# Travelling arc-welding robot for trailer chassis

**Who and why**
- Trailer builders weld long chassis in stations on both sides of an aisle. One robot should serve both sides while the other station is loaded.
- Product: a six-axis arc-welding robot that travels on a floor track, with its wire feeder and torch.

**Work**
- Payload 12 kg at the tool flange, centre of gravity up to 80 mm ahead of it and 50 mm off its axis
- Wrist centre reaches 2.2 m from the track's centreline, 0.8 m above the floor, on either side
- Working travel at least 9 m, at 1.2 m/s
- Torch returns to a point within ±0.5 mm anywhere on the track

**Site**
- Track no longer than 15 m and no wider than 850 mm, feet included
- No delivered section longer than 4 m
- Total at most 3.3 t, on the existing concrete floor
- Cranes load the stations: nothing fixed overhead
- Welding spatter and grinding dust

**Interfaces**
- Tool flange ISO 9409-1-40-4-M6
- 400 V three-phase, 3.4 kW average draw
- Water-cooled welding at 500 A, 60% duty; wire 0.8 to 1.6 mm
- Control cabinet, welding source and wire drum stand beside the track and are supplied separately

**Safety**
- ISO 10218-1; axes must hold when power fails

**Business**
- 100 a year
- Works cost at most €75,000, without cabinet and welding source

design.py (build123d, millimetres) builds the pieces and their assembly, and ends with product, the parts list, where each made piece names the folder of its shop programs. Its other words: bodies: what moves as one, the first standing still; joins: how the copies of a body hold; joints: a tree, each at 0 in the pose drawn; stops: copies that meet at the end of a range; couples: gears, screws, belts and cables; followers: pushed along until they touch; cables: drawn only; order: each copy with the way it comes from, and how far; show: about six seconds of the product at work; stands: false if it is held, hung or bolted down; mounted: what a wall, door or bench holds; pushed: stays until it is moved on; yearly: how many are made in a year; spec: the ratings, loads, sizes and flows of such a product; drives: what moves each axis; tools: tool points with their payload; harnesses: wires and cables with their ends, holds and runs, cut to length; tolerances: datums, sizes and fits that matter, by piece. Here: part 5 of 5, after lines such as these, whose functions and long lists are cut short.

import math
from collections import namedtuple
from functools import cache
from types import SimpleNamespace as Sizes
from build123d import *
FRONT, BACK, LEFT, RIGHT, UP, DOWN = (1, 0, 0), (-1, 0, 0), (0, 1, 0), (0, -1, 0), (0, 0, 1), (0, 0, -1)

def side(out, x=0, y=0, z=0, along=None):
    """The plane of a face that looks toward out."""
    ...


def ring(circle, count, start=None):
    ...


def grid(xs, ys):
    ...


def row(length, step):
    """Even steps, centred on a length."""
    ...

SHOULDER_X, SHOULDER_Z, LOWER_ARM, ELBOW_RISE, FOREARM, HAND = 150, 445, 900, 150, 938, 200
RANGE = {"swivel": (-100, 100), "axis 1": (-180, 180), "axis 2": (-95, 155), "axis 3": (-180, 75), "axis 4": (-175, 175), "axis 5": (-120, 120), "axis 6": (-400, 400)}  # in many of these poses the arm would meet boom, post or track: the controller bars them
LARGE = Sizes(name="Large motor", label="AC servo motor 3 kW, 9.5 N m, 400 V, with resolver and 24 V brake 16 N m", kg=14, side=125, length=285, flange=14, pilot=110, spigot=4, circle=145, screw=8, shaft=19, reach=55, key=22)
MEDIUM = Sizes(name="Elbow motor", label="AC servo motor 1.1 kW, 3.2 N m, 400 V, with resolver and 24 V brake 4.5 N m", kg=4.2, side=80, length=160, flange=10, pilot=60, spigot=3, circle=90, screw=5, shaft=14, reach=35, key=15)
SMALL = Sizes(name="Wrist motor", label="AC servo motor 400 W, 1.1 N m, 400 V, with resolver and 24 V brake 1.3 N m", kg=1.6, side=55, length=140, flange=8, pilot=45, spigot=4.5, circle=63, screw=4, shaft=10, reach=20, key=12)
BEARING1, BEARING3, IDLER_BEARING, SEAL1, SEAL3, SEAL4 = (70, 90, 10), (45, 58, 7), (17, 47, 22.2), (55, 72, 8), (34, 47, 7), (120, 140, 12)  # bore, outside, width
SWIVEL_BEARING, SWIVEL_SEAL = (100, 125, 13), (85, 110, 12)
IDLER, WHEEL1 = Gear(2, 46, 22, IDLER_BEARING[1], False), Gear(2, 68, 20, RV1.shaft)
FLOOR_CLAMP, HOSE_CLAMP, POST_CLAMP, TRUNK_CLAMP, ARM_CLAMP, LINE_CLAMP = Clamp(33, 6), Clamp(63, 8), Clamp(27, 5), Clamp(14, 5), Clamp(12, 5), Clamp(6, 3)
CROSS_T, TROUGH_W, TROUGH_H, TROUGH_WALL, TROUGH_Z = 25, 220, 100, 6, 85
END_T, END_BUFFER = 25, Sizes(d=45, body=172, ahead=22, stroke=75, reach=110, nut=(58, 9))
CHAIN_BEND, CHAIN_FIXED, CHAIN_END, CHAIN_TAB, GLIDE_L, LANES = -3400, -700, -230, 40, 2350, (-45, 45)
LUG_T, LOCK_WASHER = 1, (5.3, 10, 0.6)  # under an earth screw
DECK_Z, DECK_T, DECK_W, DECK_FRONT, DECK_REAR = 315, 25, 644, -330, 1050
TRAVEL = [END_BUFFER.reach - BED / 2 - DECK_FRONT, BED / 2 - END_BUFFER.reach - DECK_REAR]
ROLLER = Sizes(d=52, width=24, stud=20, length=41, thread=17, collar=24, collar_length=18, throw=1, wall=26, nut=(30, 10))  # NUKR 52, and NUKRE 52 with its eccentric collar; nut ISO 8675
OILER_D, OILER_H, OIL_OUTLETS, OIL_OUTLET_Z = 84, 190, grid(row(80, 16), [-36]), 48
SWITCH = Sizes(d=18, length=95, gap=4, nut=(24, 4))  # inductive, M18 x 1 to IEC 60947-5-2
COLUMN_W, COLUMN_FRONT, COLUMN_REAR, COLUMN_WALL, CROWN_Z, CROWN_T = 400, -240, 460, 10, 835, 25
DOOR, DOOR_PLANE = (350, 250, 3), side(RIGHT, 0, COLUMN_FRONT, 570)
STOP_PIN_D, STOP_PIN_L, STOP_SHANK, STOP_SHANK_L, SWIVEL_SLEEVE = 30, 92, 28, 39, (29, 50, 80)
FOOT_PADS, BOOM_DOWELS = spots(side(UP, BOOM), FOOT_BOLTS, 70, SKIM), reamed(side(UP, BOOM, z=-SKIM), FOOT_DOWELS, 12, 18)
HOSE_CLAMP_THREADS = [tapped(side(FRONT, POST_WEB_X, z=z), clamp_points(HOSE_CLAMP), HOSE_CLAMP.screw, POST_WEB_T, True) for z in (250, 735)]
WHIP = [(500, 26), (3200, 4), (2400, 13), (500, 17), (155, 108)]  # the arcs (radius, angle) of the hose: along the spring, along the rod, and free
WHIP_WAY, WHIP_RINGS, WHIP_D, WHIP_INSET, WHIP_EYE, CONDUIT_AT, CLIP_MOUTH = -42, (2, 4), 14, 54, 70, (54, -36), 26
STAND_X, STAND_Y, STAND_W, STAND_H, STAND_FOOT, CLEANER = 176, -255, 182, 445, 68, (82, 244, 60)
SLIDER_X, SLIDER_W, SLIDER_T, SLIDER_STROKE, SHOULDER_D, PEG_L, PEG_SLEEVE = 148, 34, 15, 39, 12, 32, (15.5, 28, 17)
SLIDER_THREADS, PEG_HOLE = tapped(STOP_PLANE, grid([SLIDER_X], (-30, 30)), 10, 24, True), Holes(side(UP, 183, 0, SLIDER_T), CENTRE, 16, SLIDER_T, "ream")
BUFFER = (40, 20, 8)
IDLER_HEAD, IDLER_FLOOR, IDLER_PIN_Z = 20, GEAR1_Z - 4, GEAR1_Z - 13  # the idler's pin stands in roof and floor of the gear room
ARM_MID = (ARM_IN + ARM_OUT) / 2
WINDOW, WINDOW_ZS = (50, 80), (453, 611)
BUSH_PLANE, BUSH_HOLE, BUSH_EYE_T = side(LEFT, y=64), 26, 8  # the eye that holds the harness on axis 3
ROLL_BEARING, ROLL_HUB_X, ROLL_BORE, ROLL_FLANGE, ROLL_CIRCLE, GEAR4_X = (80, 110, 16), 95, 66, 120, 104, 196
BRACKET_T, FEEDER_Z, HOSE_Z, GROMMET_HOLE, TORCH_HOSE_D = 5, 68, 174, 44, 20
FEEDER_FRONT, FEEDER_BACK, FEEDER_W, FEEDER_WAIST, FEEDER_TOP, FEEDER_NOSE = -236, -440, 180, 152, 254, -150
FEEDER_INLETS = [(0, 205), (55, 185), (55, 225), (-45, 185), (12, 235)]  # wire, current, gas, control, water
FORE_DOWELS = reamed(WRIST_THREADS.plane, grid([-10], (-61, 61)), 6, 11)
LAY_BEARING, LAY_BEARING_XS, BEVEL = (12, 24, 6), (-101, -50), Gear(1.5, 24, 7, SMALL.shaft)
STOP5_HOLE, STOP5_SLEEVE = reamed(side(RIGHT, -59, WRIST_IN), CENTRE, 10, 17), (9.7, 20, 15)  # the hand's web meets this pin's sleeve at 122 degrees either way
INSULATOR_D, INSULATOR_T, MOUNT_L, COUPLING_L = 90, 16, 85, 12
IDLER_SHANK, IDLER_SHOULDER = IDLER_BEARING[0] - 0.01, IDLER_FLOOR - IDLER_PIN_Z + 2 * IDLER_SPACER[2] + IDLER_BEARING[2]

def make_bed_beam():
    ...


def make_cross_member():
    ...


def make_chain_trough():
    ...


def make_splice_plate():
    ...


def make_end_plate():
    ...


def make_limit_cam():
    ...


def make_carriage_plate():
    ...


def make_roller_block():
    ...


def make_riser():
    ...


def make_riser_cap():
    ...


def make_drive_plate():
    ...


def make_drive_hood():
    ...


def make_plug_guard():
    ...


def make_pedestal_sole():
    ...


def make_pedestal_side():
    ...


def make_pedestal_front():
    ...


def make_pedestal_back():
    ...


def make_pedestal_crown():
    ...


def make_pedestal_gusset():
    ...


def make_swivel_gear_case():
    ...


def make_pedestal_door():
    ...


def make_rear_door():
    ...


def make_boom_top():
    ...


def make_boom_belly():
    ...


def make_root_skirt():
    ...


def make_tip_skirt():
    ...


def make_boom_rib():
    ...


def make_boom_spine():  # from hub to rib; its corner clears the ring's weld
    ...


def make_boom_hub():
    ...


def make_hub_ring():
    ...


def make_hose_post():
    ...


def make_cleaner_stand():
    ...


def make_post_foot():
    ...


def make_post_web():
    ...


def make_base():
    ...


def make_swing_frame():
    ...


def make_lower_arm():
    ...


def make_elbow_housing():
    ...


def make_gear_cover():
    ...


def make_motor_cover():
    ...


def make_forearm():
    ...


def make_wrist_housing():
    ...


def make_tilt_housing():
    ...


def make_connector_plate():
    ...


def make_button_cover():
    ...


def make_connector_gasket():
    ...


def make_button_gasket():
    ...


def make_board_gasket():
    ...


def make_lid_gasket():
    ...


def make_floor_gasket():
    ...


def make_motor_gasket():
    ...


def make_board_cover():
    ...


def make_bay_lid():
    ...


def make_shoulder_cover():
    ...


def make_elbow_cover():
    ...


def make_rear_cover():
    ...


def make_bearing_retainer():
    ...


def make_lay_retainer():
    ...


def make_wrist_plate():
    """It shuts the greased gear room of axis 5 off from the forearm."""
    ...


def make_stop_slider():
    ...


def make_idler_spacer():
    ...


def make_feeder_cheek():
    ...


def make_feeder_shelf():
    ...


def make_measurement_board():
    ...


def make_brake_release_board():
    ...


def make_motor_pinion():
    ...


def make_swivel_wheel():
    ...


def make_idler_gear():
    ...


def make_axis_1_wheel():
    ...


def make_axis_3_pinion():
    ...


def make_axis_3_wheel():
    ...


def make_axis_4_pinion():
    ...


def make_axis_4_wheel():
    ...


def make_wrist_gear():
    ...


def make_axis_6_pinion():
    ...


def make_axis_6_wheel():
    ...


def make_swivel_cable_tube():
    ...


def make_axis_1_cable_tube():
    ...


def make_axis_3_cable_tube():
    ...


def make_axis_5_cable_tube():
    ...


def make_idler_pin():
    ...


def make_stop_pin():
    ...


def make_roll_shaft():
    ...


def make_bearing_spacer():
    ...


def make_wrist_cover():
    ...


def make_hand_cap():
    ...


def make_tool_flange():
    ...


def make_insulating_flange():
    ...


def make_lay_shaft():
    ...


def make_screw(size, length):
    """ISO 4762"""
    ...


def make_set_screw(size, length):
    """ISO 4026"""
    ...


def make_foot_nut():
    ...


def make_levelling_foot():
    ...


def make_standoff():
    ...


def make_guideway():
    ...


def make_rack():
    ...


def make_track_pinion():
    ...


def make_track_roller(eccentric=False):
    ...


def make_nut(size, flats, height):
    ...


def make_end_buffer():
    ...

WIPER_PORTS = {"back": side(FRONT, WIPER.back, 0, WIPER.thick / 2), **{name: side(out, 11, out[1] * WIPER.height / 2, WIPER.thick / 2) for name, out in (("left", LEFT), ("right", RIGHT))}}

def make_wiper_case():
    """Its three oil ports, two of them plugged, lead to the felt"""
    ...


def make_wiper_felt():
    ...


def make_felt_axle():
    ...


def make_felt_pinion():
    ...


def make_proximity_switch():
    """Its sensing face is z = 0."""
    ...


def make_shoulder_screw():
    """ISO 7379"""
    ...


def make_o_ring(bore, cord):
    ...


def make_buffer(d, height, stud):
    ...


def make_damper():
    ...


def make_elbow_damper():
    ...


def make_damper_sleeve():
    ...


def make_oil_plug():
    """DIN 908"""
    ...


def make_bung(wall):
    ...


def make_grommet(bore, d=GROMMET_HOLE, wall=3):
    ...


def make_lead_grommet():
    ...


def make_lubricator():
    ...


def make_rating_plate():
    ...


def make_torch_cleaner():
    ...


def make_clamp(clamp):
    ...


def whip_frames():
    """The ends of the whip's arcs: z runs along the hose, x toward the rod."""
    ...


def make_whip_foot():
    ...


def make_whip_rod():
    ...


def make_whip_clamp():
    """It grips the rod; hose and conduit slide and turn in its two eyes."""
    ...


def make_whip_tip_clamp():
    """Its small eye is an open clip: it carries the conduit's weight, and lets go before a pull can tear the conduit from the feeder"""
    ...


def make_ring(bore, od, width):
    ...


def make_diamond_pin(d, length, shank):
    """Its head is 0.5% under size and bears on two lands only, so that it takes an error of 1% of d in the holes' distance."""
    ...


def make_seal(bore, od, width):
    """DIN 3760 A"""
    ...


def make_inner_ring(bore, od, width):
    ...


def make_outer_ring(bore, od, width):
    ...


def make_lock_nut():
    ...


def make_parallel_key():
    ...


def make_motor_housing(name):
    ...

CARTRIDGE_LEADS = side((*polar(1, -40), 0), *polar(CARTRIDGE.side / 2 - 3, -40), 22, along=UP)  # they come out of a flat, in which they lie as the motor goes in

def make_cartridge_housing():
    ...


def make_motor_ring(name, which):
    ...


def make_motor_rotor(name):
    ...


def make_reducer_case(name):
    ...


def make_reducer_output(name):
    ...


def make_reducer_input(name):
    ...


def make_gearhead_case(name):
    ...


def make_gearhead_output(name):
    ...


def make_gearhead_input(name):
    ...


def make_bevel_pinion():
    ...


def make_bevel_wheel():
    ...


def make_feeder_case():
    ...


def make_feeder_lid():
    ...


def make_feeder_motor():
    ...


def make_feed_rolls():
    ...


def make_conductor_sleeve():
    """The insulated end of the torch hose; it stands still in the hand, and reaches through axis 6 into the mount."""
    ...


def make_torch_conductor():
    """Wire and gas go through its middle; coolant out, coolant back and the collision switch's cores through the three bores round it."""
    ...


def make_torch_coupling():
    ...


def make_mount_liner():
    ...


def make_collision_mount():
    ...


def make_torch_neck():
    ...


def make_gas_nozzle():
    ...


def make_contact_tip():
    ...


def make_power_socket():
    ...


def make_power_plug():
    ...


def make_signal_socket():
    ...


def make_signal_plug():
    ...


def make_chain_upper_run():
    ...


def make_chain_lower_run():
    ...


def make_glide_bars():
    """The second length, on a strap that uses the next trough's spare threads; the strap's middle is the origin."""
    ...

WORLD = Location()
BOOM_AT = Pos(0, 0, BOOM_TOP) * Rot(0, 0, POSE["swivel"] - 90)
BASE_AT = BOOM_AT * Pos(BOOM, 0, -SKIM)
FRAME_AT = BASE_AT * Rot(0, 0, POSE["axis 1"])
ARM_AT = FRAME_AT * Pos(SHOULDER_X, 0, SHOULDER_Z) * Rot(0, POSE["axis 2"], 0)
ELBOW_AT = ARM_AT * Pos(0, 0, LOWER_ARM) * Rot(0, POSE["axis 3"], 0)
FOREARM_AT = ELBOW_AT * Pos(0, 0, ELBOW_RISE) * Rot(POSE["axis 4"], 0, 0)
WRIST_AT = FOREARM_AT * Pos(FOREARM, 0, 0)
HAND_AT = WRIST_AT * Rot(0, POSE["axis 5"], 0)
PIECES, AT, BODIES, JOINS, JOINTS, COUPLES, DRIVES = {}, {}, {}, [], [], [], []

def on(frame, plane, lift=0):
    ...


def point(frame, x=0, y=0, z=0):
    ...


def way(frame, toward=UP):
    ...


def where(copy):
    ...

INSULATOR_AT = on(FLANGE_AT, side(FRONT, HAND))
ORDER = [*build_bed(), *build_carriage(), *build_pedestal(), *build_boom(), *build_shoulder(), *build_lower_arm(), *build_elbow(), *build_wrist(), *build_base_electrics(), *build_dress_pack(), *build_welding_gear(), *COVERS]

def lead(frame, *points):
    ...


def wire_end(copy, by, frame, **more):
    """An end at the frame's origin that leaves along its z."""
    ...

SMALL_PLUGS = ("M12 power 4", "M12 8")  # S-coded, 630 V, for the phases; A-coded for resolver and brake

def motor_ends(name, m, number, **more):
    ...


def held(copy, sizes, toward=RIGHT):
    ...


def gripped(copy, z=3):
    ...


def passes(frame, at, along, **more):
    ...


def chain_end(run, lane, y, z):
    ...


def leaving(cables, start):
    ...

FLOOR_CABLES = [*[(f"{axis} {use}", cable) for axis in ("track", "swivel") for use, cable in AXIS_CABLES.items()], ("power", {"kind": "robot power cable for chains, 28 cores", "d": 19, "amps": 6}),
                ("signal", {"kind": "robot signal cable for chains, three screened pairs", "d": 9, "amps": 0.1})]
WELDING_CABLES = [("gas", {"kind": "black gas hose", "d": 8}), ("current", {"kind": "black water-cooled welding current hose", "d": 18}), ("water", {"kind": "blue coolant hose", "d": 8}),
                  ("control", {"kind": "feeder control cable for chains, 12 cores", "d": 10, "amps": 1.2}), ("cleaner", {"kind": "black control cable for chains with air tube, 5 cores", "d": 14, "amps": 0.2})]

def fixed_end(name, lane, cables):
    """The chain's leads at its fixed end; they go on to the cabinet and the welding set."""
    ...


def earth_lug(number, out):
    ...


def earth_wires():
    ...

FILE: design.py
def floor_harness():
    return {"name": "Floor", "after": "Power plug-1",
            "ends": {"chain": chain_end("upper", 0, CHAIN_END, DECK_Z), **motor_ends("track", LARGE, 1, exit=DOWN), **motor_ends("swivel", LARGE, 2, exit=DOWN),
                     **{f"{axis} switch": wire_end(f"Proximity switch-{k}", "M12 4", where(f"Proximity switch-{k}") * Pos(0, 0, SWITCH.length)) for k, axis in enumerate(("track", "swivel"), 1)},
                     "power": wire_end("Power socket-1", "heavy-duty", where("Power plug-1") * Pos(0, 0, 96), drawn="Power plug-1"),
                     "signal": wire_end("Signal socket-1", "M23 12", where("Signal plug-1") * Pos(0, 0, 74), drawn="Signal plug-1")},
            "holds": {"deck": held("Floor cable clamp-3", FLOOR_CLAMP), "post": held("Post clamp-1", POST_CLAMP), "hood": passes(WORLD, (-110, 560, 330), LEFT), "column": passes(WORLD, (-30, 70, 330), LEFT)},
            "runs": [["chain", 65, "deck", 755, [-100, 100, 330], "hood"], ["hood", 470, [-25, 740, 520], "track power"], ["hood", 505, [-25, 785, 520], "track resolver"], ["hood", 400, [-130, 760, 430], [-138, 830, 440], "track switch"],
                     ["deck", 245, "column"], ["column", 260, "swivel power"], ["column", 255, "swivel resolver"], ["column", 585, [-120, 250, 380], [-155, 286, 560], "swivel switch"],
                     ["deck", 1270, [-15, -20, 500], [-12, -14, 760], [-6, -18, 930], *lead(BOOM_AT, (-15, 70, 60)), "post"],
                     ["post", 740, *lead(BOOM_AT, (70, 75, 520), (160, 55, 400), (150, 42, 170)), "power"], ["post", 700, *lead(BOOM_AT, (55, 80, 490), (130, 60, 390), (150, -20, 150)), "signal"]],
            "cables": leaving(FLOOR_CABLES, "chain")}


def feeder_inlet(number):
    return on(ELBOW_AT, side(BACK, FEEDER_BACK - 14, *FEEDER_INLETS[number]))


def welding_supply():
    inlets = {name: wire_end("Feeder case-1", by, feeder_inlet(k)) for k, (name, by) in enumerate((("current", "mould"), ("gas", "fitting"), ("control", "mould"), ("water", "fitting")), 1)}
    arch = [point(BOOM_AT * frame * Pos(r, 0) * Rot(0, share * a, 0), -r) for frame, (r, a) in zip(whip_frames(), WHIP) for share in (0.5, 1)]
    dip = lead(FRAME_AT, (-130, -330, 1440), (30, -150, 1345), (230, 60, 1390), (300, 80, 1520))
    return {"name": "Welding supply", "after": "Screw M8x90-5",
            "ends": {"chain": chain_end("upper", 1, CHAIN_END, DECK_Z), **inlets, "cleaner": wire_end("Torch cleaner-1", "mould", on(where("Torch cleaner-1"), side(LEFT, 20, CLEANER[1] / 2, 20)))},
            "holds": {"deck": held("Floor cable clamp-4", FLOOR_CLAMP), "fork": held("Floor cable clamp-5", FLOOR_CLAMP), "foot": held("Hose clamp-1", HOSE_CLAMP), "feeder": held("Hose clamp-2", HOSE_CLAMP),
                      "stand": held("Harness clamp-2", TRUNK_CLAMP), "top": passes(BOOM_AT, (0, 0, HOSE_CLAMP_THREADS[1].plane.origin.Z), UP, by="Whip foot-1")},
            "runs": [["chain", 65, "deck", 1020, [25, 5, 500], [12, 14, 760], [8, 16, 930], "fork", 183, "foot"],
                     ["fork", 680, *lead(BOOM_AT, (25, -40, 160), (65, -150, 130), (70, -270, 70), (170, -300, 50)), "stand", 720, *lead(BOOM_AT, (275, -320, 450), (265, -305, 630), (210, -235, 580)), "cleaner"],
                     {"via": ["foot", 485, "top", 2560, *arch, *dip, "feeder"], "cover": "conduit 48"},
                     ["feeder", 176, "current"], ["feeder", 215, "gas"], ["feeder", 200, "control"], ["feeder", 505, *lead(ELBOW_AT, (-500, 25, 150), (-490, -12, 290), (-535, -5, 320), (-545, 10, 255)), "water"]],
            "cables": leaving(WELDING_CABLES, "chain")}


def wire_conduit():
    """The Bowden liner of the welding wire: from the chain up through the swivel, then in its sheath beside the supply hose."""
    post = held("Post clamp-2", POST_CLAMP)["at"]
    sheath = [["boom", point(BOOM_AT * frame, *CONDUIT_AT), way(BOOM_AT * frame)] for frame in whip_frames()[1:]]
    sag = lead(FRAME_AT, (-120, -340, 1335), (30, -240, 1225), (200, -130, 1295), (245, -45, 1470), (300, 10, 1640), (400, 30, 1705))
    for body, before, at, after in zip(["boom"] * 2 + ["elbow"] * 4, [sheath[-1][1], *sag], sag, [*sag[1:], point(feeder_inlet(0))]):
        sheath.append([body, at, list((Vector(after) - Vector(before)).normalized())])
    liner = [["carriage", [0, CHAIN_END, DECK_Z + 40], LEFT], ["carriage", [18, -18, 600], UP], ["carriage", [18, -18, 950], UP], ["boom", point(BOOM_AT, -5, -75, 60), UP], ["boom", post, UP]]
    drum = [["bed", [0, CHAIN_FIXED + y, TROUGH_Z + TROUGH_WALL + 40], LEFT] for y in (0, 400)]
    return [{"d": 11, "finish": "black plastic", "through": drum}, {"d": 11, "finish": "black plastic", "through": liner},
            {"d": POST_CLAMP.bore, "finish": "black rubber", "through": [["boom", post, UP], *sheath, ["elbow", point(feeder_inlet(0)), way(feeder_inlet(0), DOWN)]]}]

def torch_hose():
    way_through = lead(FOREARM_AT, (160, -10, 0), (480, -12, 3), (620, -35, 40), (770, -45, 95), (900, -25, 65))
    return {"name": "Torch hose", "after": "Screw M8x90-5",
            "ends": {"feeder": wire_end("Feeder case-1", "fitting", on(ELBOW_AT, side(FRONT, FEEDER_FRONT + 34, 0, HOSE_Z)), after="Feed rolls-1"), "torch": wire_end("Torch conductor-1", "fitting", where("Torch conductor-1") * Pos(0, 0, COUPLING_L))},
            "holds": {"cover": gripped("Torch hose grommet-1")},
            "runs": [["feeder", 112, "cover", 1120, *way_through, "torch"]],
            "cables": [{"kind": "black MIG torch hose, 500 A", "d": TORCH_HOSE_D, "from": "feeder", "to": "torch"}]}


OIL_HOSE = {"kind": "white PU hose", "d": 6}


def oil_outlet(number):
    return wire_end("Lubricator-1", "fitting", on(where("Lubricator-1"), side(DOWN, *OIL_OUTLETS[number], OIL_OUTLET_Z)))


def wiper_inlet(number, port="back"):
    return wire_end(f"Wiper case-{number}", "fitting", on(where(f"Wiper case-{number}"), WIPER_PORTS[port]), after=f"Wiper case-{number}")


def oil_line(name, outlet, wiper, *between):
    return {"name": name, "after": wiper["on"], "ends": {"pump": oil_outlet(outlet), "wiper": wiper},
            "holds": {copy: held(copy, LINE_CLAMP) for copy in between if isinstance(copy, str)},
            "runs": [["pump", *between, "wiper"]], "cables": [{**OIL_HOSE, "from": "pump", "to": "wiper"}]}


def rear_oil_lines():
    """Under the deck to the rear wipers and the felt pinion."""
    users = {"left": wiper_inlet(4), "felt": wire_end("Felt axle-1", "fitting", on(where("Felt axle-1"), side(FRONT, 10, z=20))), "right": wiper_inlet(2)}
    return {"name": "Rear oil lines", "after": "Felt axle-1", "ends": {**users, **{f"pump {name}": oil_outlet(k) for k, name in enumerate(users, 1)}},
            "holds": {f"c{k}": held(f"Oil line clamp-{k}", ARM_CLAMP) for k in (1, 2, 3)},
            "runs": [*[[f"pump {name}", 290, [x, -346, 285], [x + 6, -300, 255], "c1"] for name, x in zip(users, (-157, -142, -127))], ["c1", 341, "c2", 341, "c3"], ["c3", 305, "felt"],
                     ["c3", 510, [-160, 680, 275], [-270, 735, 265], [-340, 700, 235], "left"], ["c3", 680, [-40, 620, 250], [120, 680, 262], [270, 735, 265], [340, 700, 235], "right"]],
            "cables": [{**OIL_HOSE, "from": f"pump {name}", "to": name} for name in users]}


PAIR_COLOURS = ("white", "brown", "green", "yellow", "grey", "pink")


def hand_plugs(out, harness):
    return {f"m6 {use}": wire_end("Forearm-1", by, on(FOREARM_AT, side(out, 670, *at)), mates=f"{harness}.m6 {use}", fitted_in_place=True, keyed="numbered sleeves")
            for use, by, at in zip(("power", "resolver"), SMALL_PLUGS, ((62, 48), (84, 48.5)))}


def sleeved(*via, colour="black"):
    return {"via": list(via), "cover": f"{colour} sleeve"}


def resolver_nets(n):
    return "EXC+", "EXC-", f"SIN{n}", "MID", f"COS{n}", "MID"


def arm_harness():
    motors = {1: ("1 mm2", 6, 0.7), 2: ("1 mm2", 6, 0.7), 3: ("0.75 mm2", 2.5, 0.45), 4: ("0.5 mm2", 1, 0.3), 5: ("0.5 mm2", 1, 0.3), 6: ("0.5 mm2", 1, 0.25)}  # wire, phase amps, brake amps
    wires = [[net, f"power.{25 + k}", f"supply.{1 + k}", f"0.75 mm2 PTFE {colour}", amps] for k, (net, colour, amps) in enumerate((("LIFT", "red", 2.7), ("GND", "blue", 2.7), ("+24VS", "white", 2.7)))]
    wires.append(["PE", "power.28", "earth.1", "2.5 mm2 green-yellow", 0])
    cables = [{"kind": "3x2x0.14 screened cable", "d": 4, "from": "signal", "to": "link", "cores": [[net, str(k), str(k), colour, 0.1] for k, (net, colour) in enumerate(zip(("+24V", "GND", "TX+", "TX-", "RX-", "RX+"), PAIR_COLOURS), 1)]}]
    for n, (size, amps, brake_amps) in motors.items():
        for k, (phase, colour) in enumerate((("U", "brown"), ("V", "black"), ("W", "grey"), ("PE", "green-yellow")), 1):
            wires.append([f"{phase}{n}", f"power.{4 * n - 4 + k}", f"m{n} power.{k}", f"{size} PTFE 600 V {colour}", amps * (phase != "PE")])
        plug, first = ("power", 5) if n <= 2 else ("resolver", 7)
        wires += [[net, f"brakes.{2 * n - 1 + k}", f"m{n} {plug}.{first + k}", f"0.25 mm2 PTFE 600 V {colour}", brake_amps] for k, (net, colour) in enumerate(((f"BRAKE{n}", "red"), ("GND", "blue")))]
        cables.append({"kind": "3x2x0.08 screened robot cable", "d": 3.5, "from": f"r{n}", "to": f"m{n} resolver", "cores": [[net, str(k), str(k), colour, 0.02] for k, (net, colour) in enumerate(zip(resolver_nets(n), PAIR_COLOURS), 1)]})
    power, signal = (on(where(f"{name} socket-1"), side(DOWN, z=-12)) for name in ("Power", "Signal"))
    ends = {"power": wire_end("Power socket-1", "ferrule", power, pins={str(k): point(power, *p) for k, p in enumerate(grid(row(63, 9), row(26, 6.5)), 1)}),
            "signal": wire_end("Signal socket-1", "solder", signal, pins={str(k): point(signal, *p) for k, p in enumerate(ring(10, 6), 1)}),
            "earth": earth_lug(3, way(BASE_AT, RIGHT)), "supply": {"board": "Brake release board-1", "ref": "J1"}, "brakes": {"board": "Brake release board-1", "ref": "J2"}, "link": {"board": "Measurement board-1", "ref": "J7"},
            **{f"r{n}": {"board": "Measurement board-1", "ref": f"J{n}", "keyed": "numbered sleeves and stepped lengths"} for n in motors},
            **motor_ends("m1", LARGE, 3, exit=way(FRAME_AT, UP)), **motor_ends("m2", LARGE, 4, exit=way(FRAME_AT, RIGHT)), **motor_ends("m3", MEDIUM, 1),
            **motor_ends("m4", SMALL, 1, exit=way(where("Wrist motor housing-1"), FRONT)), **motor_ends("m5", SMALL, 2), **hand_plugs(BACK, "Hand leads")}
    holds = {"bay": passes(BASE_AT, (-185, 0, 44), FRONT), "base": passes(BASE_AT, (-152, 0, 43.5), FRONT, tie="Base-1", after="Axis 1 cable tube-1"),
             "trunk": held("Harness clamp-1", TRUNK_CLAMP), "lug": held("Arm clamp-1", ARM_CLAMP),
             **{name: passes(ARM_AT, (0, ARM_MID - 3.5, z), UP, tie="Lower arm-1") for name, z in (("low", WINDOW_ZS[0] + 22), ("high", WINDOW_ZS[1] - 22))},
             "elbow": gripped("Elbow grommet-1"), "fore": passes(FOREARM_AT, (560, 71.5, 0), FRONT, tie="Forearm-1")}
    tails = {"power": 140, "earth": 135, "signal": 140, "supply": 130, "brakes": 125, "link": 145, "r1": 150, "r2": 145, "r3": 140, "r4": 135, "r5": 130, "r6": 125}
    runs = [*[[name, length, "bay"] for name, length in tails.items()],
            ["bay", 33, "base"], sleeved("base", 437, *lead(BASE_AT, (-50, 0, 45), (0, 0, 110), (0, 0, 290)), "trunk"),
            sleeved("trunk", 540, *lead(FRAME_AT, (-25, 40, 540), (-90, 62, 670)), "m1 power"), sleeved("trunk", 510, *lead(FRAME_AT, (-25, 30, 540), (-90, 62, 670)), "m1 resolver", colour="orange"),
            sleeved("trunk", 280, *lead(FRAME_AT, (5, 25, 440)), "m2 power", colour="orange"), sleeved("trunk", 280, *lead(FRAME_AT, (5, 25, 440)), "m2 resolver", colour="orange"),
            {"via": ["trunk", 400, *lead(FRAME_AT, (-20, -5, 420), (-60, -50, 420), (-90, -120, 370), (-125, -155, 315)), "lug"], "cover": "braid"},
            {"via": ["lug", 985, *lead(FRAME_AT, (-20, -290, 310), (90, -345, 400)), *lead(ARM_AT, (0, -275, 0), (0, -240, 0), (0, -215, 50), (0, -205, 160)), "low"], "cover": "braid"},
            sleeved("low", 115, "high", 575, *lead(ARM_AT, (0, -215, LOWER_ARM - 70), (0, -170, LOWER_ARM), (0, 0, LOWER_ARM)), "elbow"),
            sleeved("elbow", 120, *lead(ELBOW_AT, (-42, 118, -12)), "m3 power"), sleeved("elbow", 135, *lead(ELBOW_AT, (-42, 118, -12)), "m3 resolver"),
            sleeved("elbow", 145, *lead(ELBOW_AT, (-25, 104, 14)), "m4 power"), sleeved("elbow", 145, *lead(ELBOW_AT, (-25, 104, 14)), "m4 resolver"),
            sleeved("elbow", 795, *lead(ELBOW_AT, (0, 110, 50), (5, 70, 130), (75, 20, ELBOW_RISE)), *lead(FOREARM_AT, (250, 22, 0)), "fore"),
            sleeved("fore", 73, "m5 power"), sleeved("fore", 79, "m5 resolver"), sleeved("fore", 90, "m6 power"), sleeved("fore", 96, "m6 resolver")]
    return {"name": "Arm", "after": "@hand", "ends": ends, "holds": holds, "runs": runs, "wires": wires, "cables": cables}


def hand_leads():
    """Motor 6 comes with its leads, which twist in the tube through reducer 5."""
    phases = [[net, f"m6 power.{k}", f"motor.{k}", f"AWG22 PTFE 600 V {colour}", int(k < 4)] for k, (net, colour) in enumerate(zip(("U6", "V6", "W6", "PE6"), ("brown", "black", "grey", "green-yellow")), 1)]
    signals = [[net, f"m6 resolver.{k}", f"motor.{4 + k}", f"AWG28 PTFE {colour}", 0.02 if k <= 6 else 0.25] for k, (net, colour) in enumerate(zip((*resolver_nets(6), "BRAKE6", "GND"), (*PAIR_COLOURS, "red", "blue")), 1)]
    way_through = [*lead(WRIST_AT, (-110, 107, 31), (-30, 107, 31), (-4, 113, 22), (0, 112, 6), (0, 90, 0), (0, 40, 0)), *lead(HAND_AT, (20, 23.5, 0), (70, 23.5, 0), (94, 14, 20), (100, -8, 25))]
    return {"name": "Hand leads", "after": "@hand",
            "ends": {**hand_plugs(FRONT, "Arm"), "motor": wire_end("Axis 6 motor housing-1", "lead", on(where("Axis 6 motor housing-1"), CARTRIDGE_LEADS), pitch=0.3)},
            "holds": {"fork": passes(FOREARM_AT, (760, 100, 38), (1, 0.3, -0.2)), "plate": gripped("Lead grommet-1", 0)},
            "runs": [sleeved("m6 power", 66, "fork"), sleeved("m6 resolver", 57, "fork"), sleeved("fork", 55, "plate", 390, *way_through, "motor")], "wires": phases + signals}


HARNESSES = [fixed_end("Cabinet leads", 0, FLOOR_CABLES), fixed_end("Welding set leads", 1, WELDING_CABLES), *earth_wires(), floor_harness(), arm_harness(), hand_leads(), welding_supply(), torch_hose(),
             oil_line("Left oil line", 0, wiper_inlet(3), 275, [-215, -350, 300], [-310, -345, 270]), rear_oil_lines(),
             oil_line("Right oil line", 4, wiper_inlet(1, "left"), 135, "Line clamp-1", 200, "Line clamp-2", 110)]

if __name__ == "__main__":
    assembly = Compound(children=[
        *[at * make_bed_beam() for at in AT["Bed beam"]],  # Bed beam
        *[at * make_cross_member() for at in AT["Cross member"]],  # Cross member
        *[at * make_chain_trough() for at in AT["Chain trough"]],  # Chain trough
        *[at * make_end_plate() for at in AT["End plate"]],  # End plate
        *[at * make_end_buffer() for at in AT["End buffer"]],  # End buffer
        *[at * make_ring(END_BUFFER.d, *END_BUFFER.nut) for at in AT["Buffer ring"]],  # Buffer ring
        *[at * make_levelling_foot() for at in AT["Levelling foot"]],  # Levelling foot
        *[at * make_foot_nut() for at in AT["Foot nut"]],  # Foot nut
        *[at * make_splice_plate() for at in AT["Splice plate"]],  # Splice plate
        *[at * make_guideway() for at in AT["Guideway"]],  # Guideway
        *[at * make_rack() for at in AT["Rack"]],  # Rack
        *[at * make_ring(0, 10, 32) for at in AT["Dowel 10x32"]],  # Dowel 10x32
        *[at * make_limit_cam() for at in AT["Limit cam"]],  # Limit cam
        where("Carriage plate-1") * make_carriage_plate(),  # Carriage plate-1
        *[at * make_riser() for at in AT["Riser"]],  # Riser
        *[at * make_riser_cap() for at in AT["Riser cap"]],  # Riser cap
        where("Felt axle-1") * make_felt_axle(),  # Felt axle-1
        where("Felt pinion-1") * make_felt_pinion(),  # Felt pinion-1
        *[at * make_clamp(ARM_CLAMP) for at in AT["Oil line clamp"]],  # Oil line clamp
        *[at * make_track_roller(True) for at in AT["Eccentric roller"]],  # Eccentric roller
        *[at * make_nut(ROLLER.stud, *ROLLER.nut) for at in AT["Roller nut"]],  # Roller nut
        *[at * make_track_roller() for at in AT["Track roller"]],  # Track roller
        *[at * make_roller_block() for at in AT["Roller block"]],  # Roller block
        *[at * make_wiper_case() for at in AT["Wiper case"]],  # Wiper case
        *[at * make_wiper_felt() for at in AT["Wiper felt"]],  # Wiper felt
        where("Track gearbox case-1") * make_gearhead_case("Track gearbox"),  # Track gearbox case-1
        where("Track gearbox output-1") * make_gearhead_output("Track gearbox"),  # Track gearbox output-1
        where("Track gearbox input-1") * make_gearhead_input("Track gearbox"),  # Track gearbox input-1
        where("Track pinion-1") * make_track_pinion(),  # Track pinion-1
        *[at * make_motor_housing("Large motor") for at in AT["Large motor housing"]],  # Large motor housing
        *[at * make_motor_ring("Large motor", "stator") for at in AT["Large motor stator"]],  # Large motor stator
        *[at * make_motor_ring("Large motor", "brake") for at in AT["Large motor brake"]],  # Large motor brake
        *[at * make_motor_ring("Large motor", "resolver") for at in AT["Large motor resolver"]],  # Large motor resolver
        *[at * make_motor_rotor("Large motor") for at in AT["Large motor rotor"]],  # Large motor rotor
        where("Drive plate-1") * make_drive_plate(),  # Drive plate-1
        *[at * make_clamp(LINE_CLAMP) for at in AT["Line clamp"]],  # Line clamp
        *[at * make_proximity_switch() for at in AT["Proximity switch"]],  # Proximity switch
        *[at * make_nut(SWITCH.d, *SWITCH.nut) for at in AT["Switch nut"]],  # Switch nut
        where("Chain lower run-1") * make_chain_lower_run(),  # Chain lower run-1
        where("Chain upper run-1") * make_chain_upper_run(),  # Chain upper run-1
        where("Glide bars-1") * make_glide_bars(),  # Glide bars-1
        *[at * make_clamp(FLOOR_CLAMP) for at in AT["Floor cable clamp"]],  # Floor cable clamp
        *[at * make_ring(*LOCK_WASHER) for at in AT["Earth lock washer"]],  # Earth lock washer
        *[at * make_screw(5, 8) for at in AT["Earth screw"]],  # Earth screw
        where("Pedestal sole-1") * make_pedestal_sole(),  # Pedestal sole-1
        *[at * make_pedestal_side() for at in AT["Pedestal side"]],  # Pedestal side
        where("Pedestal front-1") * make_pedestal_front(),  # Pedestal front-1
        where("Pedestal back-1") * make_pedestal_back(),  # Pedestal back-1
        where("Pedestal crown-1") * make_pedestal_crown(),  # Pedestal crown-1
        *[at * make_pedestal_gusset() for at in AT["Pedestal gusset"]],  # Pedestal gusset
        where("Swivel reducer case-1") * make_reducer_case("Swivel reducer"),  # Swivel reducer case-1
        where("Swivel reducer output-1") * make_reducer_output("Swivel reducer"),  # Swivel reducer output-1
        where("Swivel reducer input-1") * make_reducer_input("Swivel reducer"),  # Swivel reducer input-1
        where("Swivel wheel-1") * make_swivel_wheel(),  # Swivel wheel-1
        *[at * make_motor_pinion() for at in AT["Motor pinion"]],  # Motor pinion
        where("Swivel gear case-1") * make_swivel_gear_case(),  # Swivel gear case-1
        where("Swivel input bearing outer ring-1") * make_outer_ring(*SWIVEL_BEARING),  # Swivel input bearing outer ring-1
        where("Swivel input bearing inner ring-1") * make_inner_ring(*SWIVEL_BEARING),  # Swivel input bearing inner ring-1
        *[at * make_stop_pin() for at in AT["Stop pin"]],  # Stop pin
        *[at * make_ring(*SWIVEL_SLEEVE) for at in AT["Swivel stop sleeve"]],  # Swivel stop sleeve
        where("O-ring 276x2.5-1") * make_o_ring(276, 2.5),  # O-ring 276x2.5-1
        where("O-ring 130x2.5-1") * make_o_ring(130, 2.5),  # O-ring 130x2.5-1
        *[at * make_oil_plug() for at in AT["Oil plug"]],  # Oil plug
        where("Swivel seal-1") * make_seal(*SWIVEL_SEAL),  # Swivel seal-1
        *[at * make_o_ring(107.6, 1.5) for at in AT["O-ring 107.6x1.5"]],  # O-ring 107.6x1.5
        where("Pedestal door-1") * make_pedestal_door(),  # Pedestal door-1
        where("Rear door-1") * make_rear_door(),  # Rear door-1
        *[at * make_bung(COLUMN_WALL) for at in AT["Hole plug"]],  # Hole plug
        *[at * make_bung(DOOR[2]) for at in AT["Door plug"]],  # Door plug
        where("Rating plate-1") * make_rating_plate(),  # Rating plate-1
        where("Drive hood-1") * make_drive_hood(),  # Drive hood-1
        where("Lubricator-1") * make_lubricator(),  # Lubricator-1
        where("Boom top-1") * make_boom_top(),  # Boom top-1
        where("Boom hub-1") * make_boom_hub(),  # Boom hub-1
        where("Boom spine-1") * make_boom_spine(),  # Boom spine-1
        where("Root skirt-1") * make_root_skirt(),  # Root skirt-1
        where("Tip skirt-1") * make_tip_skirt(),  # Tip skirt-1
        where("Boom belly-1") * make_boom_belly(),  # Boom belly-1
        where("Boom rib-1") * make_boom_rib(),  # Boom rib-1
        where("Hub ring-1") * make_hub_ring(),  # Hub ring-1
        where("Swivel cable tube-1") * make_swivel_cable_tube(),  # Swivel cable tube-1
        where("Post foot-1") * make_post_foot(),  # Post foot-1
        where("Hose post-1") * make_hose_post(),  # Hose post-1
        where("Post web-1") * make_post_web(),  # Post web-1
        *[at * make_clamp(POST_CLAMP) for at in AT["Post clamp"]],  # Post clamp
        where("Base-1") * make_base(),  # Base-1
        where("Swing frame-1") * make_swing_frame(),  # Swing frame-1
        where("Axis 1 cable tube-1") * make_axis_1_cable_tube(),  # Axis 1 cable tube-1
        where("Axis 1 reducer case-1") * make_reducer_case("Axis 1 reducer"),  # Axis 1 reducer case-1
        where("Axis 1 reducer output-1") * make_reducer_output("Axis 1 reducer"),  # Axis 1 reducer output-1
        where("Axis 1 reducer input-1") * make_reducer_input("Axis 1 reducer"),  # Axis 1 reducer input-1
        where("Axis 2 reducer case-1") * make_reducer_case("Axis 2 reducer"),  # Axis 2 reducer case-1
        where("Axis 2 reducer output-1") * make_reducer_output("Axis 2 reducer"),  # Axis 2 reducer output-1
        where("Axis 2 reducer input-1") * make_reducer_input("Axis 2 reducer"),  # Axis 2 reducer input-1
        where("Axis 1 wheel-1") * make_axis_1_wheel(),  # Axis 1 wheel-1
        where("Idler gear-1") * make_idler_gear(),  # Idler gear-1
        where("Axis 1 input bearing outer ring-1") * make_outer_ring(*BEARING1),  # Axis 1 input bearing outer ring-1
        where("Axis 1 input bearing inner ring-1") * make_inner_ring(*BEARING1),  # Axis 1 input bearing inner ring-1
        where("Idler bearing outer ring-1") * make_outer_ring(*IDLER_BEARING),  # Idler bearing outer ring-1
        where("Idler bearing inner ring-1") * make_inner_ring(*IDLER_BEARING),  # Idler bearing inner ring-1
        *[at * make_idler_spacer() for at in AT["Idler spacer"]],  # Idler spacer
        where("Idler pin-1") * make_idler_pin(),  # Idler pin-1
        where("Axis 1 seal-1") * make_seal(*SEAL1),  # Axis 1 seal-1
        where("O-ring 196x2.5-1") * make_o_ring(196, 2.5),  # O-ring 196x2.5-1
        where("O-ring 100x2.5-1") * make_o_ring(100, 2.5),  # O-ring 100x2.5-1
        where("Stop slider-1") * make_stop_slider(),  # Stop slider-1
        where("Stop peg-1") * make_ring(0, PEG_HOLE.d, PEG_L),  # Stop peg-1
        where("Peg sleeve-1") * make_ring(*PEG_SLEEVE),  # Peg sleeve-1
        *[at * make_shoulder_screw() for at in AT["Shoulder screw"]],  # Shoulder screw
        where("Floor gasket-1") * make_floor_gasket(),  # Floor gasket-1
        where("Diamond pin 12x28-1") * make_diamond_pin(BOOM_DOWELS.d, 28, BOOM_DOWELS.depth - 1),  # Diamond pin 12x28-1
        where("Dowel 12x28-1") * make_ring(0, 12, 28),  # Dowel 12x28-1
        *[at * make_ring(17, 30, 3) for at in AT["Washer M16"]],  # Washer M16
        *[at * make_clamp(TRUNK_CLAMP) for at in AT["Harness clamp"]],  # Harness clamp
        where("Arm clamp-1") * make_clamp(ARM_CLAMP),  # Arm clamp-1
        where("O-ring 186x2.5-1") * make_o_ring(186, 2.5),  # O-ring 186x2.5-1
        *[at * make_buffer(*BUFFER) for at in AT["Axis 2 buffer"]],  # Axis 2 buffer
        where("Shoulder cover-1") * make_shoulder_cover(),  # Shoulder cover-1
        where("Elbow cover-1") * make_elbow_cover(),  # Elbow cover-1
        where("Lower arm-1") * make_lower_arm(),  # Lower arm-1
        where("Harness grommet-1") * make_grommet(ARM_CLAMP.bore),  # Harness grommet-1
        where("Damper-1") * make_damper(),  # Damper-1
        where("Elbow housing-1") * make_elbow_housing(),  # Elbow housing-1
        where("Axis 3 reducer case-1") * make_reducer_case("Axis 3 reducer"),  # Axis 3 reducer case-1
        where("Axis 3 reducer output-1") * make_reducer_output("Axis 3 reducer"),  # Axis 3 reducer output-1
        where("Axis 3 reducer input-1") * make_reducer_input("Axis 3 reducer"),  # Axis 3 reducer input-1
        where("Axis 3 wheel-1") * make_axis_3_wheel(),  # Axis 3 wheel-1
        where("Axis 3 pinion-1") * make_axis_3_pinion(),  # Axis 3 pinion-1
        where("Elbow motor housing-1") * make_motor_housing("Elbow motor"),  # Elbow motor housing-1
        where("Elbow motor stator-1") * make_motor_ring("Elbow motor", "stator"),  # Elbow motor stator-1
        where("Elbow motor brake-1") * make_motor_ring("Elbow motor", "brake"),  # Elbow motor brake-1
        where("Elbow motor resolver-1") * make_motor_ring("Elbow motor", "resolver"),  # Elbow motor resolver-1
        where("Elbow motor rotor-1") * make_motor_rotor("Elbow motor"),  # Elbow motor rotor-1
        where("Axis 3 input bearing outer ring-1") * make_outer_ring(*BEARING3),  # Axis 3 input bearing outer ring-1
        where("Axis 3 input bearing inner ring-1") * make_inner_ring(*BEARING3),  # Axis 3 input bearing inner ring-1
        where("Axis 3 cable tube-1") * make_axis_3_cable_tube(),  # Axis 3 cable tube-1
        where("Axis 4 gearhead case-1") * make_gearhead_case("Axis 4 gearhead"),  # Axis 4 gearhead case-1
        where("Axis 4 gearhead output-1") * make_gearhead_output("Axis 4 gearhead"),  # Axis 4 gearhead output-1
        where("Axis 4 gearhead input-1") * make_gearhead_input("Axis 4 gearhead"),  # Axis 4 gearhead input-1
        *[at * make_motor_housing("Wrist motor") for at in AT["Wrist motor housing"]],  # Wrist motor housing
        *[at * make_motor_ring("Wrist motor", "stator") for at in AT["Wrist motor stator"]],  # Wrist motor stator
        *[at * make_motor_ring("Wrist motor", "brake") for at in AT["Wrist motor brake"]],  # Wrist motor brake
        *[at * make_motor_ring("Wrist motor", "resolver") for at in AT["Wrist motor resolver"]],  # Wrist motor resolver
        *[at * make_motor_rotor("Wrist motor") for at in AT["Wrist motor rotor"]],  # Wrist motor rotor
        where("Axis 4 wheel-1") * make_axis_4_wheel(),  # Axis 4 wheel-1
        where("Axis 4 pinion-1") * make_axis_4_pinion(),  # Axis 4 pinion-1
        where("Roll shaft-1") * make_roll_shaft(),  # Roll shaft-1
        *[at * make_outer_ring(*ROLL_BEARING) for at in AT["Roll bearing outer ring"]],  # Roll bearing outer ring
        *[at * make_inner_ring(*ROLL_BEARING) for at in AT["Roll bearing inner ring"]],  # Roll bearing inner ring
        where("Bearing spacer-1") * make_bearing_spacer(),  # Bearing spacer-1
        where("Lock nut-1") * make_lock_nut(),  # Lock nut-1
        *[at * make_damper_sleeve() for at in AT["Damper sleeve"]],  # Damper sleeve
        *[at * make_elbow_damper() for at in AT["Elbow damper"]],  # Elbow damper
        where("Gear cover-1") * make_gear_cover(),  # Gear cover-1
        where("O-ring 131x2.5-1") * make_o_ring(131, 2.5),  # O-ring 131x2.5-1
        where("O-ring 70x2.5-1") * make_o_ring(70, 2.5),  # O-ring 70x2.5-1
        where("Axis 3 seal-1") * make_seal(*SEAL3),  # Axis 3 seal-1
        where("Bearing retainer-1") * make_bearing_retainer(),  # Bearing retainer-1
        where("Mesh screw-1") * make_set_screw(6, 25),  # Mesh screw-1
        where("Axis 4 seal-1") * make_seal(*SEAL4),  # Axis 4 seal-1
        where("Dowel 8x24-1") * make_ring(0, 8, 24),  # Dowel 8x24-1
        where("Forearm-1") * make_forearm(),  # Forearm-1
        where("Elbow grommet-1") * make_grommet(11, BUSH_HOLE, BUSH_EYE_T),  # Elbow grommet-1
        where("O-ring 66x1.5-1") * make_o_ring(66, 1.5),  # O-ring 66x1.5-1
        where("Wrist housing-1") * make_wrist_housing(),  # Wrist housing-1
        where("Axis 5 reducer case-1") * make_reducer_case("Axis 5 reducer"),  # Axis 5 reducer case-1
        where("Axis 5 reducer output-1") * make_reducer_output("Axis 5 reducer"),  # Axis 5 reducer output-1
        where("Axis 5 reducer input-1") * make_reducer_input("Axis 5 reducer"),  # Axis 5 reducer input-1
        where("Lay shaft-1") * make_lay_shaft(),  # Lay shaft-1
        *[at * make_parallel_key() for at in AT["Parallel key"]],  # Parallel key
        *[at * make_wrist_gear() for at in AT["Wrist gear"]],  # Wrist gear
        *[at * make_outer_ring(*LAY_BEARING) for at in AT["Lay bearing outer ring"]],  # Lay bearing outer ring
        *[at * make_inner_ring(*LAY_BEARING) for at in AT["Lay bearing inner ring"]],  # Lay bearing inner ring
        where("Bevel pinion-1") * make_bevel_pinion(),  # Bevel pinion-1
        where("Bevel wheel-1") * make_bevel_wheel(),  # Bevel wheel-1
        where("Tilt housing-1") * make_tilt_housing(),  # Tilt housing-1
        where("Axis 5 cable tube-1") * make_axis_5_cable_tube(),  # Axis 5 cable tube-1
        where("Axis 6 reducer case-1") * make_reducer_case("Axis 6 reducer"),  # Axis 6 reducer case-1
        where("Axis 6 reducer output-1") * make_reducer_output("Axis 6 reducer"),  # Axis 6 reducer output-1
        where("Axis 6 reducer input-1") * make_reducer_input("Axis 6 reducer"),  # Axis 6 reducer input-1
        where("Axis 6 wheel-1") * make_axis_6_wheel(),  # Axis 6 wheel-1
        where("Axis 6 pinion-1") * make_axis_6_pinion(),  # Axis 6 pinion-1
        where("Axis 6 motor housing-1") * make_cartridge_housing(),  # Axis 6 motor housing-1
        where("Axis 6 motor stator-1") * make_motor_ring("Axis 6 motor", "stator"),  # Axis 6 motor stator-1
        where("Axis 6 motor brake-1") * make_motor_ring("Axis 6 motor", "brake"),  # Axis 6 motor brake-1
        where("Axis 6 motor resolver-1") * make_motor_ring("Axis 6 motor", "resolver"),  # Axis 6 motor resolver-1
        where("Axis 6 motor rotor-1") * make_motor_rotor("Axis 6 motor"),  # Axis 6 motor rotor-1
        where("Conductor sleeve-1") * make_conductor_sleeve(),  # Conductor sleeve-1
        where("Torch conductor-1") * make_torch_conductor(),  # Torch conductor-1
        where("Wrist plate-1") * make_wrist_plate(),  # Wrist plate-1
        where("Lay retainer-1") * make_lay_retainer(),  # Lay retainer-1
        where("Wrist stop sleeve-1") * make_ring(*STOP5_SLEEVE),  # Wrist stop sleeve-1
        where("Lead grommet-1") * make_lead_grommet(),  # Lead grommet-1
        where("Hand cap-1") * make_hand_cap(),  # Hand cap-1
        where("Tool flange-1") * make_tool_flange(),  # Tool flange-1
        where("Wrist cover-1") * make_wrist_cover(),  # Wrist cover-1
        where("Motor gasket-1") * make_motor_gasket(),  # Motor gasket-1
        where("Motor cover-1") * make_motor_cover(),  # Motor cover-1
        where("Diamond pin 6x20-1") * make_diamond_pin(FORE_DOWELS.d, 20, FORE_DOWELS.depth - 1),  # Diamond pin 6x20-1
        where("Dowel 6x20-1") * make_ring(0, 6, 20),  # Dowel 6x20-1
        where("Power socket-1") * make_power_socket(),  # Power socket-1
        where("Signal socket-1") * make_signal_socket(),  # Signal socket-1
        where("Power plug-1") * make_power_plug(),  # Power plug-1
        where("Signal plug-1") * make_signal_plug(),  # Signal plug-1
        *[at * make_standoff() for at in AT["Standoff"]],  # Standoff
        where("Brake release board-1") * make_brake_release_board(),  # Brake release board-1
        where("Button gasket-1") * make_button_gasket(),  # Button gasket-1
        where("Button cover-1") * make_button_cover(),  # Button cover-1
        where("Connector gasket-1") * make_connector_gasket(),  # Connector gasket-1
        where("Board gasket-1") * make_board_gasket(),  # Board gasket-1
        where("Lid gasket-1") * make_lid_gasket(),  # Lid gasket-1
        where("Plug guard-1") * make_plug_guard(),  # Plug guard-1
        where("Measurement board-1") * make_measurement_board(),  # Measurement board-1
        where("Connector plate-1") * make_connector_plate(),  # Connector plate-1
        where("Board cover-1") * make_board_cover(),  # Board cover-1
        where("Bay lid-1") * make_bay_lid(),  # Bay lid-1
        where("Whip foot-1") * make_whip_foot(),  # Whip foot-1
        where("Whip rod-1") * make_whip_rod(),  # Whip rod-1
        where("Whip clamp-1") * make_whip_clamp(),  # Whip clamp-1
        where("Whip tip clamp-1") * make_whip_tip_clamp(),  # Whip tip clamp-1
        *[at * make_clamp(HOSE_CLAMP) for at in AT["Hose clamp"]],  # Hose clamp
        where("Torch cleaner-1") * make_torch_cleaner(),  # Torch cleaner-1
        where("Cleaner stand-1") * make_cleaner_stand(),  # Cleaner stand-1
        where("Rear cover-1") * make_rear_cover(),  # Rear cover-1
        where("Feeder shelf-1") * make_feeder_shelf(),  # Feeder shelf-1
        *[at * make_feeder_cheek() for at in AT["Feeder cheek"]],  # Feeder cheek
        where("Feeder motor-1") * make_feeder_motor(),  # Feeder motor-1
        where("Feeder case-1") * make_feeder_case(),  # Feeder case-1
        where("Feeder lid-1") * make_feeder_lid(),  # Feeder lid-1
        where("Feed rolls-1") * make_feed_rolls(),  # Feed rolls-1
        where("Dowel pin-1") * make_ring(0, 6, 16),  # Dowel pin-1
        where("Collision mount-1") * make_collision_mount(),  # Collision mount-1
        where("Mount liner-1") * make_mount_liner(),  # Mount liner-1
        where("Torch coupling-1") * make_torch_coupling(),  # Torch coupling-1
        where("Torch neck-1") * make_torch_neck(),  # Torch neck-1
        where("Gas nozzle-1") * make_gas_nozzle(),  # Gas nozzle-1
        where("Contact tip-1") * make_contact_tip(),  # Contact tip-1
        where("Torch hose grommet-1") * make_grommet(TORCH_HOSE_D),  # Torch hose grommet-1
        where("Insulating flange-1") * make_insulating_flange(),  # Insulating flange-1
        *[at * make_ring(6.4, 12, 1.6) for at in AT["Washer M6"]],  # Washer M6
        *[at * make_screw(3, 5) for at in AT["Screw M3x5"]],  # Screw M3x5
        *[at * make_screw(3, 6) for at in AT["Screw M3x6"]],  # Screw M3x6
        *[at * make_screw(3, 8) for at in AT["Screw M3x8"]],  # Screw M3x8
        *[at * make_screw(3, 16) for at in AT["Screw M3x16"]],  # Screw M3x16
        *[at * make_screw(3, 20) for at in AT["Screw M3x20"]],  # Screw M3x20
        *[at * make_screw(4, 8) for at in AT["Screw M4x8"]],  # Screw M4x8
        *[at * make_screw(4, 12) for at in AT["Screw M4x12"]],  # Screw M4x12
        *[at * make_screw(4, 16) for at in AT["Screw M4x16"]],  # Screw M4x16
        *[at * make_screw(5, 10) for at in AT["Screw M5x10"]],  # Screw M5x10
        *[at * make_screw(5, 12) for at in AT["Screw M5x12"]],  # Screw M5x12
        *[at * make_screw(5, 20) for at in AT["Screw M5x20"]],  # Screw M5x20
        *[at * make_screw(5, 25) for at in AT["Screw M5x25"]],  # Screw M5x25
        *[at * make_screw(5, 30) for at in AT["Screw M5x30"]],  # Screw M5x30
        *[at * make_screw(5, 35) for at in AT["Screw M5x35"]],  # Screw M5x35
        *[at * make_screw(5, 40) for at in AT["Screw M5x40"]],  # Screw M5x40
        *[at * make_screw(5, 45) for at in AT["Screw M5x45"]],  # Screw M5x45
        *[at * make_screw(5, 55) for at in AT["Screw M5x55"]],  # Screw M5x55
        *[at * make_screw(6, 12) for at in AT["Screw M6x12"]],  # Screw M6x12
        *[at * make_screw(6, 16) for at in AT["Screw M6x16"]],  # Screw M6x16
        *[at * make_screw(6, 45) for at in AT["Screw M6x45"]],  # Screw M6x45
        *[at * make_screw(6, 50) for at in AT["Screw M6x50"]],  # Screw M6x50
        *[at * make_screw(6, 55) for at in AT["Screw M6x55"]],  # Screw M6x55
        *[at * make_screw(8, 16) for at in AT["Screw M8x16"]],  # Screw M8x16
        *[at * make_screw(8, 20) for at in AT["Screw M8x20"]],  # Screw M8x20
        *[at * make_screw(8, 25) for at in AT["Screw M8x25"]],  # Screw M8x25
        *[at * make_screw(8, 30) for at in AT["Screw M8x30"]],  # Screw M8x30
        *[at * make_screw(8, 35) for at in AT["Screw M8x35"]],  # Screw M8x35
        *[at * make_screw(8, 40) for at in AT["Screw M8x40"]],  # Screw M8x40

        *[at * make_screw(8, 90) for at in AT["Screw M8x90"]],  # Screw M8x90
        *[at * make_screw(10, 25) for at in AT["Screw M10x25"]],  # Screw M10x25
        *[at * make_screw(10, 30) for at in AT["Screw M10x30"]],  # Screw M10x30
        *[at * make_screw(10, 35) for at in AT["Screw M10x35"]],  # Screw M10x35
        *[at * make_screw(10, 40) for at in AT["Screw M10x40"]],  # Screw M10x40
        *[at * make_screw(12, 25) for at in AT["Screw M12x25"]],  # Screw M12x25
        *[at * make_screw(12, 35) for at in AT["Screw M12x35"]],  # Screw M12x35
        *[at * make_screw(12, 40) for at in AT["Screw M12x40"]],  # Screw M12x40
        *[at * make_screw(12, 45) for at in AT["Screw M12x45"]],  # Screw M12x45
        *[at * make_screw(12, 50) for at in AT["Screw M12x50"]],  # Screw M12x50
        *[at * make_screw(16, 50) for at in AT["Screw M16x50"]],  # Screw M16x50
    ])

GROUND_SEATS = {"Roll shaft": ([(ROLL_BEARING[0], ROLL_HUB_X + 5)], "js5"), "Lay shaft": ([(LAY_BEARING[0], x + 3) for x in LAY_BEARING_XS], "js5"),
                "Idler pin": ([(IDLER_SHANK, IDLER_SHOULDER - 10), (IDLER_HEAD, IDLER_SHOULDER + 10)], "js5"), "Idler gear": ([(IDLER_BEARING[1], IDLER.width / 2)], "JS6")}  # (diameter, height), and the band about the size as drawn

product = {
    "name": "Industrial arc-welding robot arm with swivel boom on a floor track",
    "yearly": 100,
    "pieces": PIECES,
    "bodies": BODIES,
    "joins": JOINS,
    "joints": JOINTS,
    "stops": [{"joint": "track", "at": at, "between": ["Carriage plate-1", f"End buffer-{k}"]} for at, k in zip(TRAVEL, (1, 3))],
    "couples": COUPLES,
    "followers": [{"joint": "stop slider", "between": ["Peg sleeve-1", "Stop pin-3"], "pushed": True}],
    "drives": DRIVES,
    "tools": [{"on": "Tool flange-1", "at": point(INSULATOR_AT), "payload_kg": 12}],
    "tolerances": {name: {"features": [{"at": [d / 2, 0, z], "size": band} for d, z in seats]} for name, (seats, band) in GROUND_SEATS.items()},
    "harnesses": HARNESSES,
    "cables": wire_conduit(),
    "order": ORDER,
    "show": [{"move": {"axis 2": -15, "axis 3": -15, "axis 5": 30}, "seconds": 1},
             {"move": {"track": -600, "swivel": -25, "axis 1": -20, "axis 2": 0, "axis 3": 0, "axis 4": 35, "axis 5": 10, "axis 6": -200}, "seconds": 1.5},
             {"move": {"track": 600}, "seconds": 2, "steady": True},
             {"move": {"axis 1": 8, "axis 2": 8, "axis 3": -20, "axis 4": -35, "axis 5": 25, "axis 6": 210}, "seconds": 1.5},
             {"move": {name: 0 for name in ("track", *RANGE)}, "seconds": 1.5}],
    "stands": False,
    "mounted": [copy for copy in BODIES["bed"] if copy.startswith("Levelling foot")],  # by floor anchors, which are left out
    "spec": {"grams": 284000 + 2600000, "volts": 400, "watts": 3400},
}
